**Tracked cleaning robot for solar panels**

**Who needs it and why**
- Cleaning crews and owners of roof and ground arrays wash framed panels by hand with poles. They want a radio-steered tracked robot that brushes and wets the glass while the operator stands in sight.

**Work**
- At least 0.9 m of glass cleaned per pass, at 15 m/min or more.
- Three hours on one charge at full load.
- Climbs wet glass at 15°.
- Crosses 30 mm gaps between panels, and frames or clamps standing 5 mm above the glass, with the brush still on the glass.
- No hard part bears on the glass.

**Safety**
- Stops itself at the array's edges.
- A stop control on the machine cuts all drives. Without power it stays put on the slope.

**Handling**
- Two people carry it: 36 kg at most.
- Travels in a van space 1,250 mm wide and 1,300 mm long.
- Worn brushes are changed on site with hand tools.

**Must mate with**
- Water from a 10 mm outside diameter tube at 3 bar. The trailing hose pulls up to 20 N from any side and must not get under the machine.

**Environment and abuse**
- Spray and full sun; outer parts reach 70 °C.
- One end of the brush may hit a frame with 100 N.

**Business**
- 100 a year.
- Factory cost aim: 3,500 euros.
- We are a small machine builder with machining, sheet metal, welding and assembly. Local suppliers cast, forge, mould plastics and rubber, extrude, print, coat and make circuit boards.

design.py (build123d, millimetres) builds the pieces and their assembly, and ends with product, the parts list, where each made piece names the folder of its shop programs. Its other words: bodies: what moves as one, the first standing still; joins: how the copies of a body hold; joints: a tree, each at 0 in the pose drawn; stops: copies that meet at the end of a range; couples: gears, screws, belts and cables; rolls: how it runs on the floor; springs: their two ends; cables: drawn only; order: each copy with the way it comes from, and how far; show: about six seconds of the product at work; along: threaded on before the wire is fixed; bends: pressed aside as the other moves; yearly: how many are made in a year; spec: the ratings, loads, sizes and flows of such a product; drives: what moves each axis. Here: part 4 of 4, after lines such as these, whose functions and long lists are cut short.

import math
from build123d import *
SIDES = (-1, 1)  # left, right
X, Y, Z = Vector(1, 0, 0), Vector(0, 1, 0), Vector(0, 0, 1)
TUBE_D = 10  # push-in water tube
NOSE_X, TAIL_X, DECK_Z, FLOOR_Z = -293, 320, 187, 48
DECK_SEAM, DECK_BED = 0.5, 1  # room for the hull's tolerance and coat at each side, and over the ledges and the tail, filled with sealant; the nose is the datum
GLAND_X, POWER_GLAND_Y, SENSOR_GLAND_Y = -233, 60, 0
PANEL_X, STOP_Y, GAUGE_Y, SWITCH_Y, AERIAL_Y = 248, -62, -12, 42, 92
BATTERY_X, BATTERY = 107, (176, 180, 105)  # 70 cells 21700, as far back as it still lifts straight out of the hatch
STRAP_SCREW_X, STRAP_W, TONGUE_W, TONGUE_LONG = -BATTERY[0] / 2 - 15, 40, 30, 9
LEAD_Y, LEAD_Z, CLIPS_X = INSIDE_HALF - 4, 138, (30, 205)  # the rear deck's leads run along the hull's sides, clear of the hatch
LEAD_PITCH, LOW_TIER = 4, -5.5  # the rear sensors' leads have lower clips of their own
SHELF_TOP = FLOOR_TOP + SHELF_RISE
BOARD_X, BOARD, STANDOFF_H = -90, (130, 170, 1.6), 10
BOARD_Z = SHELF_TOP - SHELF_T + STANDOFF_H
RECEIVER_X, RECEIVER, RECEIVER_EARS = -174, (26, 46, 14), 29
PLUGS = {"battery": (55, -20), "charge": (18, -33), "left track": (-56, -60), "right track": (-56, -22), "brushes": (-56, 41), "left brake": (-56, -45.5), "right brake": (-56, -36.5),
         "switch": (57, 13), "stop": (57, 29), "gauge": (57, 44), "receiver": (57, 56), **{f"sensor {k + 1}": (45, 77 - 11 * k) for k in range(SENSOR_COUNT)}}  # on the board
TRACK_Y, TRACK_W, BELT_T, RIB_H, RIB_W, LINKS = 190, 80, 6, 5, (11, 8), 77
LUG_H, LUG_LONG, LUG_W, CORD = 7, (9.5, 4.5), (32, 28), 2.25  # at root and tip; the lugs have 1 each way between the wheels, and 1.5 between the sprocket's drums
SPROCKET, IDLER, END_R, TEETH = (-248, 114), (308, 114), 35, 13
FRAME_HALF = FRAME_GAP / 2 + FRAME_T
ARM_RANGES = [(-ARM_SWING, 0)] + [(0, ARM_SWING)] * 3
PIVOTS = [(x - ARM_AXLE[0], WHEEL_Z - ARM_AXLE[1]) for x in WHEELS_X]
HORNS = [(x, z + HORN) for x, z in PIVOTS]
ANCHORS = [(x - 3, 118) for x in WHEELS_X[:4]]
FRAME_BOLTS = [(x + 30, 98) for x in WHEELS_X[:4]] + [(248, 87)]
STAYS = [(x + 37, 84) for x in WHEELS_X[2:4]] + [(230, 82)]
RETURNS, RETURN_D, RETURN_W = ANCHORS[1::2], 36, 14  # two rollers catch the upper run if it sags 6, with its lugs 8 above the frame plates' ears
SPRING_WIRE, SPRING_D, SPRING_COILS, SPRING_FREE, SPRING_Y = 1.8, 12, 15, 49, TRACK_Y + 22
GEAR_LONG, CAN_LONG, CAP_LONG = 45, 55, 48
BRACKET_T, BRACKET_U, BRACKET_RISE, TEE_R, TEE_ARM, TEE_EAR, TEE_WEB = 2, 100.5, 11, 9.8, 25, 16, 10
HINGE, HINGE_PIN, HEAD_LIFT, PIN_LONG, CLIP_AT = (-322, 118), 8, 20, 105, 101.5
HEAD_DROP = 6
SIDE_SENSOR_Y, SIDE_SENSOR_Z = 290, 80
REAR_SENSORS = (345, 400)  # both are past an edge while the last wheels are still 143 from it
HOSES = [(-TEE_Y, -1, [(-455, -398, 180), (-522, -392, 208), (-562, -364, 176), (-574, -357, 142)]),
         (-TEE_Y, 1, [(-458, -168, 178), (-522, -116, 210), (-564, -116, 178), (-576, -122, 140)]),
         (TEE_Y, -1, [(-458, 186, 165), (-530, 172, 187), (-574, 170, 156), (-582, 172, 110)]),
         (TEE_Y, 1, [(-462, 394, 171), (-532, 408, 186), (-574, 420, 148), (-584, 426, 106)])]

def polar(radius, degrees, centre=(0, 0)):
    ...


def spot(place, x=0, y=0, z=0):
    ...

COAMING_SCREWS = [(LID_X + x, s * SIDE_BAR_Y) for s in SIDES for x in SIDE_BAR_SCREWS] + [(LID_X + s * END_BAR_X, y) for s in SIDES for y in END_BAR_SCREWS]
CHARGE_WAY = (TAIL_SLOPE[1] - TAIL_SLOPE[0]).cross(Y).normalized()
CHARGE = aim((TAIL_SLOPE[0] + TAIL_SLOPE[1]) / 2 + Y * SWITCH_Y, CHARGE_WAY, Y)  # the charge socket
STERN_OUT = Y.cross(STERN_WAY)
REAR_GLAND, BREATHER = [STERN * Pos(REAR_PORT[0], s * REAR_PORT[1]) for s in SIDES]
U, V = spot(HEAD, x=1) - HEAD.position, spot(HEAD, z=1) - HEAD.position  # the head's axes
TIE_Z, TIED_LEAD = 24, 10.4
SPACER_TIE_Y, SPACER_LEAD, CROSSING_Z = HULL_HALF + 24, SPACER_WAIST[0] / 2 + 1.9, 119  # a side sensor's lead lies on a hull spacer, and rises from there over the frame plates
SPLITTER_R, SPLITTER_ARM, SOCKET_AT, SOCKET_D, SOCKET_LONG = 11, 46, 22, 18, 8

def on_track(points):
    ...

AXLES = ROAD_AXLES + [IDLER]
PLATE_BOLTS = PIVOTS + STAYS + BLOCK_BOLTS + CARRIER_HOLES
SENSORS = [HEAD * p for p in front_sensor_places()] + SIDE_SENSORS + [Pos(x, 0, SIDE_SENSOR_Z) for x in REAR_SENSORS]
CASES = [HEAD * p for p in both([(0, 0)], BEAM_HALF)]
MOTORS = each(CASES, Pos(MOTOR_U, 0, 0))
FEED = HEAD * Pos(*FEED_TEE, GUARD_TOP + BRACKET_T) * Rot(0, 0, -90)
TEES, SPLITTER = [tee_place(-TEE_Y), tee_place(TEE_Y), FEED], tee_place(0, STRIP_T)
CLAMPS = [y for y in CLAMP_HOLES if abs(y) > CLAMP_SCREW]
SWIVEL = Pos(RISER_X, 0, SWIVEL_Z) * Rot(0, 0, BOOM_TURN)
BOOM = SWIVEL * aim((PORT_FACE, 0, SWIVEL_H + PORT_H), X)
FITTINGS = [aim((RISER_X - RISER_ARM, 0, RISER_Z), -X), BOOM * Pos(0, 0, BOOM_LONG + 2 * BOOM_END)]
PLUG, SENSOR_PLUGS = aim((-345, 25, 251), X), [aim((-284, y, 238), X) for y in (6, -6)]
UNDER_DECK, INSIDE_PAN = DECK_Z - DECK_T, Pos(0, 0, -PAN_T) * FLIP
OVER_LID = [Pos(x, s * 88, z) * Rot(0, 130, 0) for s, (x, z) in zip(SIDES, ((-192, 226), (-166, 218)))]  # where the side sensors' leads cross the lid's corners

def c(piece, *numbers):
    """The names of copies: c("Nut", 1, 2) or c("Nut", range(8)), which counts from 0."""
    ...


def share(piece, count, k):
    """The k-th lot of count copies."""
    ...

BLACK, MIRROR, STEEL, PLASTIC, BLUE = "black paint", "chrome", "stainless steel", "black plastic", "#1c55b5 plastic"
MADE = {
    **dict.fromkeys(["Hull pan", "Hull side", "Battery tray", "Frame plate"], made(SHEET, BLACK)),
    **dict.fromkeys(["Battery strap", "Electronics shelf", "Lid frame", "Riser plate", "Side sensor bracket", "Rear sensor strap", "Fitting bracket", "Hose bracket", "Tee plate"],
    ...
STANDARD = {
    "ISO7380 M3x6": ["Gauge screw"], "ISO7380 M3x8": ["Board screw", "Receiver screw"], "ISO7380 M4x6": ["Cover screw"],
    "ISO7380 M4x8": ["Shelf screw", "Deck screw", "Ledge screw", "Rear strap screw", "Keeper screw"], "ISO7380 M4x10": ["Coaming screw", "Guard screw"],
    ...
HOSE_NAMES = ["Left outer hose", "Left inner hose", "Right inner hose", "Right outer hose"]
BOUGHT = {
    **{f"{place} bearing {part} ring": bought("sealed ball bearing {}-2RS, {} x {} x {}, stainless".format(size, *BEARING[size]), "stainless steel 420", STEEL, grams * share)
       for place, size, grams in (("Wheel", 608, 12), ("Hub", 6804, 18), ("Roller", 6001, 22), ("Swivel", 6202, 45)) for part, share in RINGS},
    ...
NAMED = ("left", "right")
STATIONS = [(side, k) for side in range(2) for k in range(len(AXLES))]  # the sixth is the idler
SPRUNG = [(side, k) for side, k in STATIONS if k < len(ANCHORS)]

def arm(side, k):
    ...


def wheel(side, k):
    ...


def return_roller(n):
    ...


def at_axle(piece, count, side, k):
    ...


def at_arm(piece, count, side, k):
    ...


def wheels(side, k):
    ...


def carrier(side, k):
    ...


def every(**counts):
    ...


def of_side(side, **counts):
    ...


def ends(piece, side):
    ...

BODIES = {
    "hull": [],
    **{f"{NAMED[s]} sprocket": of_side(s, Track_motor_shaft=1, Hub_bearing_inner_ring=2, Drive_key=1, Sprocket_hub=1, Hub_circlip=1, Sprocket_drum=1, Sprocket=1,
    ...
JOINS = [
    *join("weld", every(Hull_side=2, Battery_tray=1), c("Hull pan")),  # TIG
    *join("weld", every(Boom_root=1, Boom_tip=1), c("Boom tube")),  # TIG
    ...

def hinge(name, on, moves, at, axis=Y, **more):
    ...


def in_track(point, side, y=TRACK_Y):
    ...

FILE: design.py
JOINTS = [
    *[hinge(f"{NAMED[s]} track", "hull", f"{NAMED[s]} sprocket", in_track(SPROCKET, s), -Y) for s in range(2)],
    *[hinge(arm(s, k), "hull", arm(s, k), in_track(PIVOTS[k], s), -Y, range=ARM_RANGES[k]) for s, k in SPRUNG],
    *[hinge(wheel(s, k), arm(s, k), wheel(s, k), in_track(AXLES[k], s), -Y) for s, k in STATIONS],
    *[hinge(return_roller(n), "hull", return_roller(n), place.position, -Y) for n, place in enumerate(on_track(RETURNS))],
    # The head floats on its bristles: it rides up over the panels' frames, and sinks as the hull rides over them; its height screws catch it only over a drop
    hinge("head pitch", "hull", "head", (HINGE[0], 0, HINGE[1]), range=[-HEAD_DROP, HEAD_LIFT], holds_by="load"),
    *[hinge(f"{NAMED[s]} brush motor", "head", f"{NAMED[s]} brush pulley", MOTORS[s].position) for s in range(2)],
    *[hinge(f"{NAMED[s]} roller", "head", f"{NAMED[s]} roller", CASES[s].position) for s in range(2)],
    hinge("swivel", "hull", "boom", SWIVEL.position, Z),
]


def step(names, way=Z, travel=60):
    return {"put": names, "from": Vector(way), "travel": travel}


def unit(name, steps, way=Z, travel=60):
    """Built aside, then put in."""
    return [{"group": name, "steps": steps}, step(["@" + name], way, travel)]


def bearing(name, *numbers):
    return c(name + " outer ring", *numbers) + c(name + " inner ring", *numbers)


def drive_order(s):
    """The bearings slide into the housing. The hub is pressed through the outer one, whose inner ring stands on a tube, and the inner one is pressed on to the hub."""
    way, one = Y * SIDES[s], lambda **counts: of_side(s, **counts)
    return [*unit(f"{NAMED[s]} drive", [
        {"put": one(Drive_housing=1)}, step(bearing("Hub bearing", 2 * s + 2), way), step(one(Hub_seal=1), way), step(one(Sprocket_hub=1), way),
        step(bearing("Hub bearing", 2 * s + 1), -way), step(one(Hub_circlip=1), -way),
        *unit(f"{NAMED[s]} track motor", [{"put": one(Track_motor=1, Track_motor_shaft=1)}, step(one(Drive_key=1), Z.cross(way), 40)], -way),
        step(one(Motor_screw_seal=3), way, 90), step(one(Track_motor_screw=3), way, 90), step(one(Housing_gasket=1), -way, 140)], way, 150),
        step(one(Housing_screw=4), way), step(one(Sprocket=1), way, 70)]


def carrier_order(s, k):
    way, n = Y * SIDES[s], 2 * (s * len(AXLES) + k)
    steps = [{"put": carrier(s, k)}, step(bearing("Wheel bearing", n + 1), way), step(at_axle("Bearing spacer", 1, s, k), -way), step(bearing("Wheel bearing", n + 2), -way)]
    if k < len(PIVOTS):
        steps += [step([bush], way * f) for bush, f in zip(at_arm("Arm bush", 2, s, k), (1, -1))]
    return unit(f"{NAMED[s]} carrier {k + 1}", steps, -way)


def wheel_order(s, inner):
    way = Y * SIDES[s] * (1 - 2 * inner)
    return [x for k in range(len(AXLES)) for x in unit(f"{wheel(s, k)} {('outer', 'inner')[inner]}",
                                                       [{"put": [at_axle("Wheel sleeve", 2, s, k)[inner]]}, step([wheels(s, k)[inner]], way)], way)]


def gear_order(s):
    """Each side is finished on the bench, track and all, where a socket reaches both ends of every axle. The springs' open hooks are drawn on to their posts with 45 N."""
    way, one = Y * SIDES[s], lambda **counts: of_side(s, **counts)
    washers, bolts = one(Axle_washer=12), len(PLATE_BOLTS)
    frame = [{"put": c("Frame plate", 2 * s + 1)}, step(one(Anchor_post=4), way), step(one(Anchor_nut=2, Return_axle=2), -way), step(one(Return_roller=2), -way),
             step(one(Plate_bolt=bolts), way), step(one(Frame_sleeve=len(PIVOTS + STAYS), Frame_spacer=5), -way), *[x for k in range(len(AXLES)) for x in carrier_order(s, k)],
             *unit(f"{NAMED[s]} tensioner", [{"put": one(Tension_screw=1)}, step(one(Tension_locknut=1), X), step(one(Tension_block=1), X)], -way),
             step(c("Frame plate", 2 * s + 2), -way), step(one(Plate_nut=bolts, Return_screw=2), -way), step(one(Arm_post=5), way), step(one(Suspension_spring=4), way),
             *wheel_order(s, 1), step(washers[1::2], -way), step(one(Axle_bolt=6), -way, 100),
             *unit(f"{NAMED[s]} track", [{"put": one(Track_carcass=1)}, {"put": one(Track=1), "in_place": "poured"}], way, 110),
             *wheel_order(s, 0), step(washers[::2], way), step(one(Axle_nut=6), way)]
    return [step(one(Hull_spacer=5), way), step(one(Spacer_screw=5), -way), *unit(f"{NAMED[s]} running gear", frame, way, 110), step(one(Frame_bolt=3, Bracket_bolt=2), way),
            step(one(Sprocket_drum=1), way), step(one(Sprocket_sleeve=3), way, 70), step(one(Sprocket_washer=3), way), step(one(Sprocket_screw=3), way, 70),
            {"put": one(Side_sensor_bracket=2), "path": [Z * 18, way * 120]}]


def sensor_order(numbers, way):
    return [step(c("Edge sensor", *numbers), way), step(c("Sensor nut", *numbers), way), step(c("Sensor shroud", *numbers), -way, 30)]


def brush_order(s):
    """To change a brush, the motor is unplugged, and the cover and the four beam screws are undone; the case slides off whole, its belt still tensioned, and the brush after it."""
    way, one = Y * SIDES[s], lambda **counts: of_side(s, **counts)
    cover = share("Cover screw", 2, 2 * s), share("Cover screw", 2, 2 * s + 1)
    grubs = one(Pulley_set_screw=2) + of_side(s + 2, Pulley_set_screw=2)
    case = [{"put": one(Drive_stub=1)}, step(one(Dog_pin=1), U), step(bearing("Roller bearing", s + 3), way),
            *unit(f"{NAMED[s]} case plate", [{"put": one(Case_plate=1)}, step(one(Bridge_dowel=2), way)], way), step(one(Keeper_washer=2), -way),
            step(one(Keeper_screw=2), -way), step(one(Brush_gearbox=1, Brush_motor=1, Brush_motor_cap=1, Brush_motor_shaft=1), -way),
            step(one(Brush_motor_screw=4, Beam_screw=4), way), step(ends("Pulley", s), way), step(grubs[::2], U, 20), step(grubs[1::2], V * -SIDES[s], 20),
            {"put": one(Brush_belt=1), "in_place": "wound"},  # the endless belt goes on with both pulleys in it
            *unit(f"{NAMED[s]} bridge", [{"put": one(Case_bridge=1)}, step(bearing("Pulley bearing", s + 3), -way)], way),
            *unit(f"{NAMED[s]} stay", [{"put": one(Motor_stay=1)}, step(bearing("Pulley bearing", s + 1), -way)], way), step(one(Bridge_screw=2), way)]
    return [step(one(Thrust_spring=1), way),
            *unit(f"{NAMED[s]} roller", [{"put": one(Idler_plug=1)}, step(bearing("Roller bearing", s + 1), -way), step(one(Brush=1), way), step(one(Roller_plug=1), way),
                                         step(one(Roller_pin=1), U, 100)], way, 530),
            *unit(f"{NAMED[s]} case", case, way, 170), step(one(Case_cover=1), way), step(cover[0], V * SIDES[s]), step(cover[1], V * -SIDES[s], 20)]


def tee_order(k, fitting, way):
    return [step(fitting, V if k == 2 else Z), step(share("Tee screw", 2, k), way, 22), step(share("Tee nut", 2, k), -way, 12)]


ALONG_BOOM = spot(BOOM, z=1) - BOOM.position
HEAD_ORDER = [
    {"put": c("Beam")},
    *[x for s in range(2) for x in unit(f"{NAMED[s]} head arm", [{"put": c("Head arm", s + 1)}, step(c("Head bush", s + 1), Y * SIDES[s]), step(c("Height locknut", s + 1), -X, 20),
                                                                 step(c("Height screw", s + 1), -X, 45)], U)],
    step(every(Beam_bolt=4), -U), step(c("Centre hanger"), -U), step(every(Hanger_screw=2), -U), step(every(Hanger_nut=2), U),
    step(c("Idle stub", 1), -Y), step(c("Idle stub", 2), Y), step(c("Stub screw"), -Y, 70), step(c("Stub nut"), Y), *brush_order(0), *brush_order(1),
    step(c("Guard"), V - U, 200), step(every(Guard_tab=4, Sensor_strap=1, Tee_plate=1), V), *tee_order(2, c("Water tee", 3) + share("Tee collar", 3, 2), V),
    step(every(Fitting_bracket=1, Hose_bracket=2), V), step(every(Guard_screw=len(CLAMPS), Strap_screw=2), V),
    *[x for k in range(2) for x in tee_order(k, share("Water tee", 1, k) + share("Tee collar", 3, k), -X)], *tee_order(3, c("Cable splitter"), -X),
    step(c("Motor plug", 1), -Y, 20), step(c("Motor plug", 2), Y, 20),
    *[step(of_side(k, Hose_stem=1, Hose_base=1, Nozzle=1) + c(name), Y * HOSES[k][1], 22) for k, name in enumerate(HOSE_NAMES)],
    *sensor_order((1, 2), spot(SENSORS[0], z=1) - SENSORS[0].position)]
DECK_ORDER = [
    {"put": c("Deck")}, step(c("Deck nut", 1, 2), Y), step(c("Deck nut", 3, 4), -Y), step(every(Side_coaming=2)), step(every(End_coaming=2)),
    step(every(Coaming_screw=len(COAMING_SCREWS)), -Z), step(every(Power_gland=1, Sensor_gland=1, Stop_button=1, Main_switch=1, Battery_gauge=1)),
    step(every(Power_gland_nut=1, Sensor_gland_nut=1, Switch_nut=2, Gauge_screw=2, Aerial_socket=2), -Z), step(every(Aerial_nut=2)),
    step(c("Charge socket"), CHARGE_WAY), step(c("Charge socket nut"), -CHARGE_WAY, 25), step(c("Charge cap"), CHARGE_WAY)]
SWIVEL_ORDER = [
    {"put": c("Swivel spindle")}, step(bearing("Swivel bearing", 1)), step(bearing("Swivel bearing", 2)), step(c("Spindle circlip")), step(c("Swivel seal")), step(c("Swivel body")),
    step(c("Body circlip"), -Z), step(c("Swivel head")),
    *unit("boom", [{"put": c("Boom tube")}, step(c("Boom root"), -ALONG_BOOM), step(c("Boom tip"), ALONG_BOOM), step(["Push fitting-2", "Fitting collar-2"], ALONG_BOOM)], ALONG_BOOM)]
# Every pipe thread is drawn up on the bench, between flats. Only then is the foot bedded on the lid, and held by its flats while its nut gets 20 N m
RISER_ORDER = [{"put": c("Riser foot")}, step(c("Riser tee")), step(["Push fitting-1", "Fitting collar-1"], -X), *unit("swivel", SWIVEL_ORDER)]
LID_ORDER = [
    {"put": c("Lid")}, step(every(Lid_gasket=1, Lid_frame=1), -Z), step(every(Lid_spacer=4), -Z), step(c("Riser plate"), -Z), step(every(Riser_plate_screw=4)),
    step(every(Riser_plate_nut=4), -Z), *unit("riser", RISER_ORDER), step(c("Riser nut"), -Z)]
ORDER = [
    {"put": c("Hull pan")}, step(every(Mount_nut=4), X), step(every(Tail_nut=2), -X), step(every(Ledge_nut=2), -Z), step(every(Rear_strap_nut=2), -STERN_OUT),
    *unit("tray", [{"put": c("Battery tray")}, step(c("Tray nut"), -Z, 90)], Z, 150),
    *[x for s in range(2) for x in unit(f"{NAMED[s]} side", [{"put": c("Hull side", s + 1)}, step(share("Housing nut", 4, s), Y * -SIDES[s])], Y * SIDES[s])],
    *drive_order(0), *drive_order(1), *gear_order(0), *gear_order(1), *sensor_order((3, 4, 5, 6), Z), step(c("Lead clip", 1, 2), Y, 15), step(c("Lead clip", 3, 4, 5, 6), -Y, 15),
    step(every(Rear_gland=1, Breather=1, Rear_sensor_strap=1), STERN_OUT), step(every(Rear_gland_nut=1, Breather_nut=1), -STERN_OUT), step(every(Rear_strap_screw=2), STERN_OUT),
    *unit("electronics", [{"put": c("Electronics shelf")}, step(every(Shelf_nut=4)), step(every(Board_standoff=6, Receiver_nut=2), -Z), step(every(Control_board=1, Receiver=1)),
                          step(every(Board_screw=6, Receiver_screw=2))], Z, 150), step(every(Shelf_screw=4), -Z, 20),
    step(every(Ledge_spacer=2)), {"group": "deck", "steps": DECK_ORDER}, {"put": ["@deck"], "path": [-X * DECK_SEAM, Z * 120]},  # lowered clear of the hull, then pushed back on to the nose
    step(every(Tail_shim=2), -Z, 40), {"put": c("Deck sealant"), "in_place": "poured"},  # the beds are laid on the ledges before the deck comes
    step(c("Deck screw", 1, 2), -Y), step(c("Deck screw", 3, 4), Y), step(c("Deck screw", 5, 6), X), step(every(Ledge_screw=2)), *sensor_order((7, 8), Z),
    step(c("Head bracket"), -X), step(every(Mount_bolt=4), -X), *unit("head", HEAD_ORDER, Z, 200), step(c("Head pin"), -Y, 110), step(c("Pin clip")),
    step(c("Battery"), Z, 160), {"group": "battery strap", "steps": [{"put": c("Battery strap")}, step(c("Battery pad"), -Z)]},
    {"put": ["@battery strap"], "path": [-X * (TONGUE_LONG + 2), Z * 100]}, step(c("Strap knob"), Z, 90),
    *unit("lid", LID_ORDER), step(every(Lid_knob=4)), step(every(Aerial=2)), {"put": every(Spacer_tie=4, Sensor_tie=4, Lead_tie=1), "in_place": "tied"}]


def cable(d, *through, finish="black rubber"):
    """through: (body, point) or (body, point, direction); where none is given, the cable points from its last place to its next."""
    points = [Vector(t[1]) for t in through]
    ways = [Vector(t[2]) if len(t) > 2 else points[k + 1] - points[k - 1] for k, t in enumerate(through)]
    return {"d": d, "finish": finish, "through": [[t[0], p, w.normalized()] for t, p, w in zip(through, points, ways)]}


def socket(name, way=Z):
    return "hull", (BOARD_X + PLUGS[name][0], PLUGS[name][1], BOARD_Z + BOARD[2]), way


def up_gland(x, y):
    return [("hull", (x, y, DECK_Z - 14), Z), ("hull", (x, y, DECK_Z + 25), Z)]


def sensor_lead(k):
    """Sensors 1 and 2 are on the head; the others' leads go down the hull's side to a spacer, where they are tied, and over the frame plates, well under the track's upper run."""
    x, y = polar(4, (150, 210, 270, 330, 90, 30)[k], (GLAND_X, SENSOR_GLAND_Y))
    start = [socket(f"sensor {k + 1}"), ("hull", (-130, y + 30 - 6 * k, 150), -X), *up_gland(x, y)]
    top, down = spot(SENSORS[k], z=38), SENSORS[k].position - spot(SENSORS[k], z=1)
    if k < 2:
        over = [*[("hull", spot(SENSOR_PLUGS[k], z=z), -X) for z in (22, -22)], ("head", (-455, -14 - 5 * k, 204 - 4 * k)), ("head", (-535, -4 - 4 * k, 190 - 6 * k))] + [("head", (-645, -4, 182))] * k
        return cable(3.5, *start, *over, ("head", top, down))
    s, rear = SIDES[k // 4], k % 2
    crest = spot(OVER_LID[k // 4], 1.8 - 3.6 * rear)
    slant = crest.X + 32 + 10 * rear - top.X
    beside = [(crest.X + 20 + 8 * rear, s * 128, 204), (top.X + slant, s * 134, 165), (top.X + slant / 6, s * 132, 128), (top.X + slant / 24, s * 138, 112)]
    tied = [("hull", (top.X, s * SPACER_TIE_Y, FRAME_BOLTS[rear][1] + SPACER_LEAD), Y * s), ("hull", (top.X + 6, s * (TRACK_Y - FRAME_HALF), CROSSING_Z), (0.4, s, 0))]
    over = [(top.X + 20, s * 215, CROSSING_Z), (top.X + 24, s * 268, 132), (top.X + 20, s * 306, 120), (top.X + 4, s * 312, 96)]
    loop = [("hull", spot(SENSORS[k], -TIED_LEAD, 0, TIE_Z), Z), ("hull", spot(SENSORS[k], -22, 0, 48), Z), ("hull", spot(SENSORS[k], -11, 0, 60), X)]
    return cable(3.5, *start, ("hull", (-208 + 8 * rear, s * 40, 232)), ("hull", crest, Y * s), *[("hull", p) for p in beside], *tied,
                 *[("hull", p) for p in over], *loop, ("hull", top, down))


def along_side(y, tier):
    """Through the clips on the side where y lies."""
    return [("hull", (x, math.copysign(LEAD_Y, y), LEAD_Z + LEAD_PITCH * tier), X) for x in (CLIPS_X[0] - 10, CLIPS_X[1] + 6)]


def panel_lead(name, end, tier, way=Z):
    side = math.copysign(1, end[1])
    return cable(3.5, socket(name), ("hull", (-22, side * 75, 132 + 4 * tier)), *along_side(side, tier), ("hull", (236, side * 92, 130 + 4 * tier)), ("hull", end, way))

def rear_sensor_lead(k):
    """Along the hull's right side, out through its stern, and up from a drip loop."""
    rear, top = k % 2, spot(SENSORS[k], z=38)
    inner, outer = [spot(REAR_GLAND, 0, 2 - 4 * rear, z) for z in (-14, 25)]
    loop = [((outer.X + 20, outer.Y, outer.Z - 9), X), ((REAR_SENSORS[0], outer.Y, SIDE_SENSOR_Z), Z), (((REAR_SENSORS[0] + top.X) / 2, 20, top.Z + 24), X * rear - Y)]
    return cable(3.5, socket(f"sensor {k + 1}"), ("hull", (-32, 55, 116 + 4 * rear)), *along_side(1, LOW_TIER + rear), ("hull", (245, 85, 114 + 4 * rear)),
                 ("hull", inner, STERN_OUT), ("hull", outer, STERN_OUT), *[("hull", *p) for p in loop], ("hull", top, -Z))


def mouth(tee, way, arm=TEE_ARM, radius=TEE_R, sense=1):
    return "head", spot(tee * Pos(way * arm), z=radius), (spot(tee * Pos(way)) - tee.position) * sense


WATER = "#e6e8ee plastic"
# Supply rails
#   24 V, battery 7S 50 Ah, 2 x 4 mm2 -> XT60 -> 30 A fuse -> drive relay, precharged through 100 ohms: the drives, 15 A running, 29.6 A with all four at their peak
#   24 V, XT60 -> 2 A fuse -> main switch: logic, sensors and gauge, 0.2 A; -> stop button -> self-holding relay: brakes, drive relay's coil and precharge, 0.6 A
#   5 V, 0.5 A, step-down converter on the board: microcontroller and receiver
#   charger, 29.4 V 3 A -> capped socket on the tail, 2 x 0.5 mm2 on a 3-way VH plug -> 5 A fuse and diode -> battery; lifted out, it takes 10 A through its XT60
#   with all four motors at their rated load the robot draws 15.6 A, 375 W: 3.2 hours on a charge
# Loads, each with its driver or input and its cable
#   track motors, 2 x 3.2 A: a bridge each that limits at the peak, 6.4 A; 2 x 1.25 mm2 on 2-way VH plugs (10 A). Their brakes, 2 x 0.25 A: a MOSFET each, 2 x 0.25 mm2 on 2-way XH plugs
#   brush motors, 2 x 4.2 A: a bridge each that limits at the peak, 8.4 A; one cable of 4 x 1.25 mm2 from a 4-way VH plug through the power gland, the inline plug and the splitter,
#     and from there 2 x 1.25 mm2 on a plug to each motor. The motors face opposite ways and their bridges share one way line, so the right pair is crossed in the VH plug:
#     way 1 left +, 2 left -, 3 right -, 4 right +
#   edge sensors, 8 x 15 mA: an input each, 3 x 0.25 mm2 from a 3-way XH plug through the sensor gland or the rear gland; when both of a pair see a drop, only travel away from it is allowed
#   main switch and stop button, 2 x 0.25 mm2 each, on a 4-way and a 5-way XH plug: either takes the supply from the brakes and the drive relay and turns the bridges off;
#     freeing the button starts nothing until the operator gives a new start from the transmitter
#   battery gauge: 2 x 0.2 mm2 on a 2-way PH plug; receiver: S.BUS, 3 x 0.2 mm2 on a 3-way PH plug, and a coaxial lead to each aerial
CABLES = [
    cable(7, ("hull", (BATTERY_X - BATTERY[0] / 2, -44, 123), -X), socket("battery", -Z)),
    *[cable(d, socket(f"{NAMED[s]} {what}"), ("hull", (-180, SIDES[s] * y, 118), -X), ("hull", (SPROCKET[0] + 22, SIDES[s] * y, SPROCKET[1]), -X))
      for s in range(2) for what, d, y in (("track", 5, 40), ("brake", 3.5, 14))],
    cable(7, socket("brushes"), ("hull", (-195, POWER_GLAND_Y, 138), -X), *up_gland(GLAND_X, POWER_GLAND_Y), ("hull", (-262, 44, 246), (-4, -2, 1.5)),
          *[("hull", spot(PLUG, z=z), -X) for z in (40, -40)], ("head", (-412, 12, 243)), mouth(SPLITTER, Y, SPLITTER_ARM + 8, SPLITTER_R, -1)),
    *[cable(d, *[("hull", spot(PLUG, z=s * long / 2), X) for s in SIDES]) for d, long in ((11, 76), (15, 48), (18, 14))],
    *[cable(9, *[("hull", spot(plug, z=s * 20), X) for s in SIDES]) for plug in SENSOR_PLUGS],
    # Each brush motor's lead hangs in a bow behind the beam, 40 longer than its span; its case comes off the brush in 24
    *[cable(5, mouth(SPLITTER, X * -s, SPLITTER_ARM + 8, SPLITTER_R), ("head", (-405, s * 98, 158)), ("head", (-368, s * 140, 118), Y * s), ("head", (-385, s * 220, 147)),
            ("head", spot(m, z=-GEAR_LONG - CAN_LONG - CAP_LONG - 8), Y * s)) for s, m in zip(SIDES, MOTORS)],
    *[sensor_lead(k) for k in range(6)], rear_sensor_lead(6), rear_sensor_lead(7),
    panel_lead("stop", (PANEL_X, STOP_Y, DECK_Z - 34), 0), panel_lead("switch", (PANEL_X, SWITCH_Y, DECK_Z - 30), 0), panel_lead("gauge", (PANEL_X, GAUGE_Y, DECK_Z), -1),
    panel_lead("charge", tuple(spot(CHARGE, z=-19)), -1, CHARGE_WAY),
    cable(3, socket("receiver"), ("hull", (-100, 45, 125), -X), ("hull", (RECEIVER_X, 10, SHELF_TOP + RECEIVER[2]), -Z)),
    *[cable(2, ("hull", (RECEIVER_X, s * 18, SHELF_TOP + RECEIVER[2]), Z), ("hull", (-120, s * 100, 150), X), *along_side(s, 1),
            ("hull", (PANEL_X, s * AERIAL_Y, UNDER_DECK - 9), Z)) for s in SIDES],
    cable(TUBE_D, ("hull", spot(FITTINGS[0], z=21), -X), ("hull", (-180, -20, 247)), ("hull", (-270, -36, 238)), ("hull", (-330, -50, 217)), mouth(FEED, Y, sense=-1), finish=WATER),
    cable(TUBE_D, mouth(FEED, X), ("head", (-404, -140, 192)), ("head", (-418, -242, 227), (-0.15, -1, 0)), mouth(TEES[0], Y, sense=-1), finish=WATER),
    cable(TUBE_D, mouth(FEED, -X), ("head", (-395, 60, 175)), ("head", (-417, 240, 228), (-0.15, 1, 0)), mouth(TEES[1], Y, sense=-1), finish=WATER),
    cable(TUBE_D, ("boom", spot(FITTINGS[1], z=21), ALONG_BOOM), ("boom", spot(FITTINGS[1], z=110) - Z * 30), ("boom", spot(FITTINGS[1], z=200) - Z * 105, ALONG_BOOM - Z), finish=WATER),
]
STRIDE = 360 / (2 * math.pi * (END_R + CORD))  # degrees of the sprocket to a millimetre of track

product = {
    "name": "Tracked solar panel washing robot",
    "yearly": 100,
    "pieces": {**{name: {"folder": name.lower().replace(" ", "_"), **entry} for name, entry in MADE.items()},
               **{name: {"bought": size, "finish": STEEL} for size, names in STANDARD.items() for name in names}, **BOUGHT},
    "bodies": BODIES,
    "joins": JOINS,
    "joints": JOINTS,
    "stops": [*[{"joint": arm(s, k), "at": end, "between": at_arm("Arm post", 1, s, k) + c("Frame plate", 2 * s + 1)} for s, k in SPRUNG for end in ARM_RANGES[k]],
              {"joint": "head pitch", "at": -HEAD_DROP, "between": ["Height screw-1", "Head bracket-1"]}, {"joint": "head pitch", "at": HEAD_LIFT, "between": ["Head arm-1", "Head bracket-1"]}],
    "bends": [[f"{ply}-{s + 1}", name] for s in range(2) for ply, names in (("Track", wheels(s, 0)[1:]), ("Track carcass", wheels(s, 0))) for name in names],
    "springs": [{"copy": f"Suspension spring-{n + 1}", "from": [arm(s, k), in_track(HORNS[k], s, SPRING_Y)], "to": ["hull", in_track(ANCHORS[k], s, SPRING_Y)]}
                for n, (s, k) in enumerate(SPRUNG)],
    "couples": [*[{"follows": wheel(s, k), "drive": f"{NAMED[s]} track", "between": [wheels(s, k)[0], f"Sprocket-{s + 1}"], "belt": f"Track-{s + 1}"} for s, k in STATIONS],
                *[{"follows": f"{NAMED[s]} roller", "drive": f"{NAMED[s]} brush motor", "between": ends("Pulley", s)[::-1], "belt": f"Brush belt-{s + 1}"} for s in range(2)]],
    "drives": [*[{"joint": f"{NAMED[s]} track", "by": of_side(s, Track_motor=1, Track_motor_shaft=1), "rated": 5, "peak": 10, "speed": 510, "brake": True} for s in range(2)],
               *[{"joint": f"{NAMED[s]} brush motor", "by": of_side(s, Brush_gearbox=1, Brush_motor_shaft=1), "rated": 1.7, "peak": 3.4, "speed": 2100} for s in range(2)]],
    "rolls": {"along": [-1, 0, 0], "wheels": [[wheel(s, 4), wheels(s, 4)[0]] for s in range(2)], "driven_by": wheel(0, 4)},
    "cables": CABLES,
    "order": ORDER,
    "show": [{"move": {"left brush motor": 720, "right brush motor": 720}, "seconds": 1, "steady": True},
             {"move": {"left track": 400 * STRIDE, "right track": 400 * STRIDE, "left brush motor": 2880, "right brush motor": 2880, "swivel": -110}, "seconds": 2.5, "steady": True},
             {"move": {"head pitch": 14, "left arm 2": 10, "right arm 2": 10, "swivel": -200}, "seconds": 1},
             {"move": {"head pitch": 0, "left arm 2": 0, "right arm 2": 0, "left track": 0, "right track": 0, "left brush motor": 4320, "right brush motor": 4320, "swivel": 0},
              "seconds": 2}],
    "spec": {"grams": 28000, "volts": 24, "watts": 375, "run_hours": 3,
             "loads": [{"on": "Boom tip-1", "newtons": 20, "way": [0, 0, -1]}, {"in": "Swivel body-1", "bar": 3}, {"on": "Case plate-1", "newtons": 100, "way": [1, 0, 0]},
                       {"joint": "left track", "newton_metres": 10}, {"joint": "left brush motor", "newton_metres": 3.4}],
             "flows": [{"of": "water", "bar": 3, "in": spot(FITTINGS[1], z=10), "out": spot(FITTINGS[0], z=10), "bore": 5}]},
}
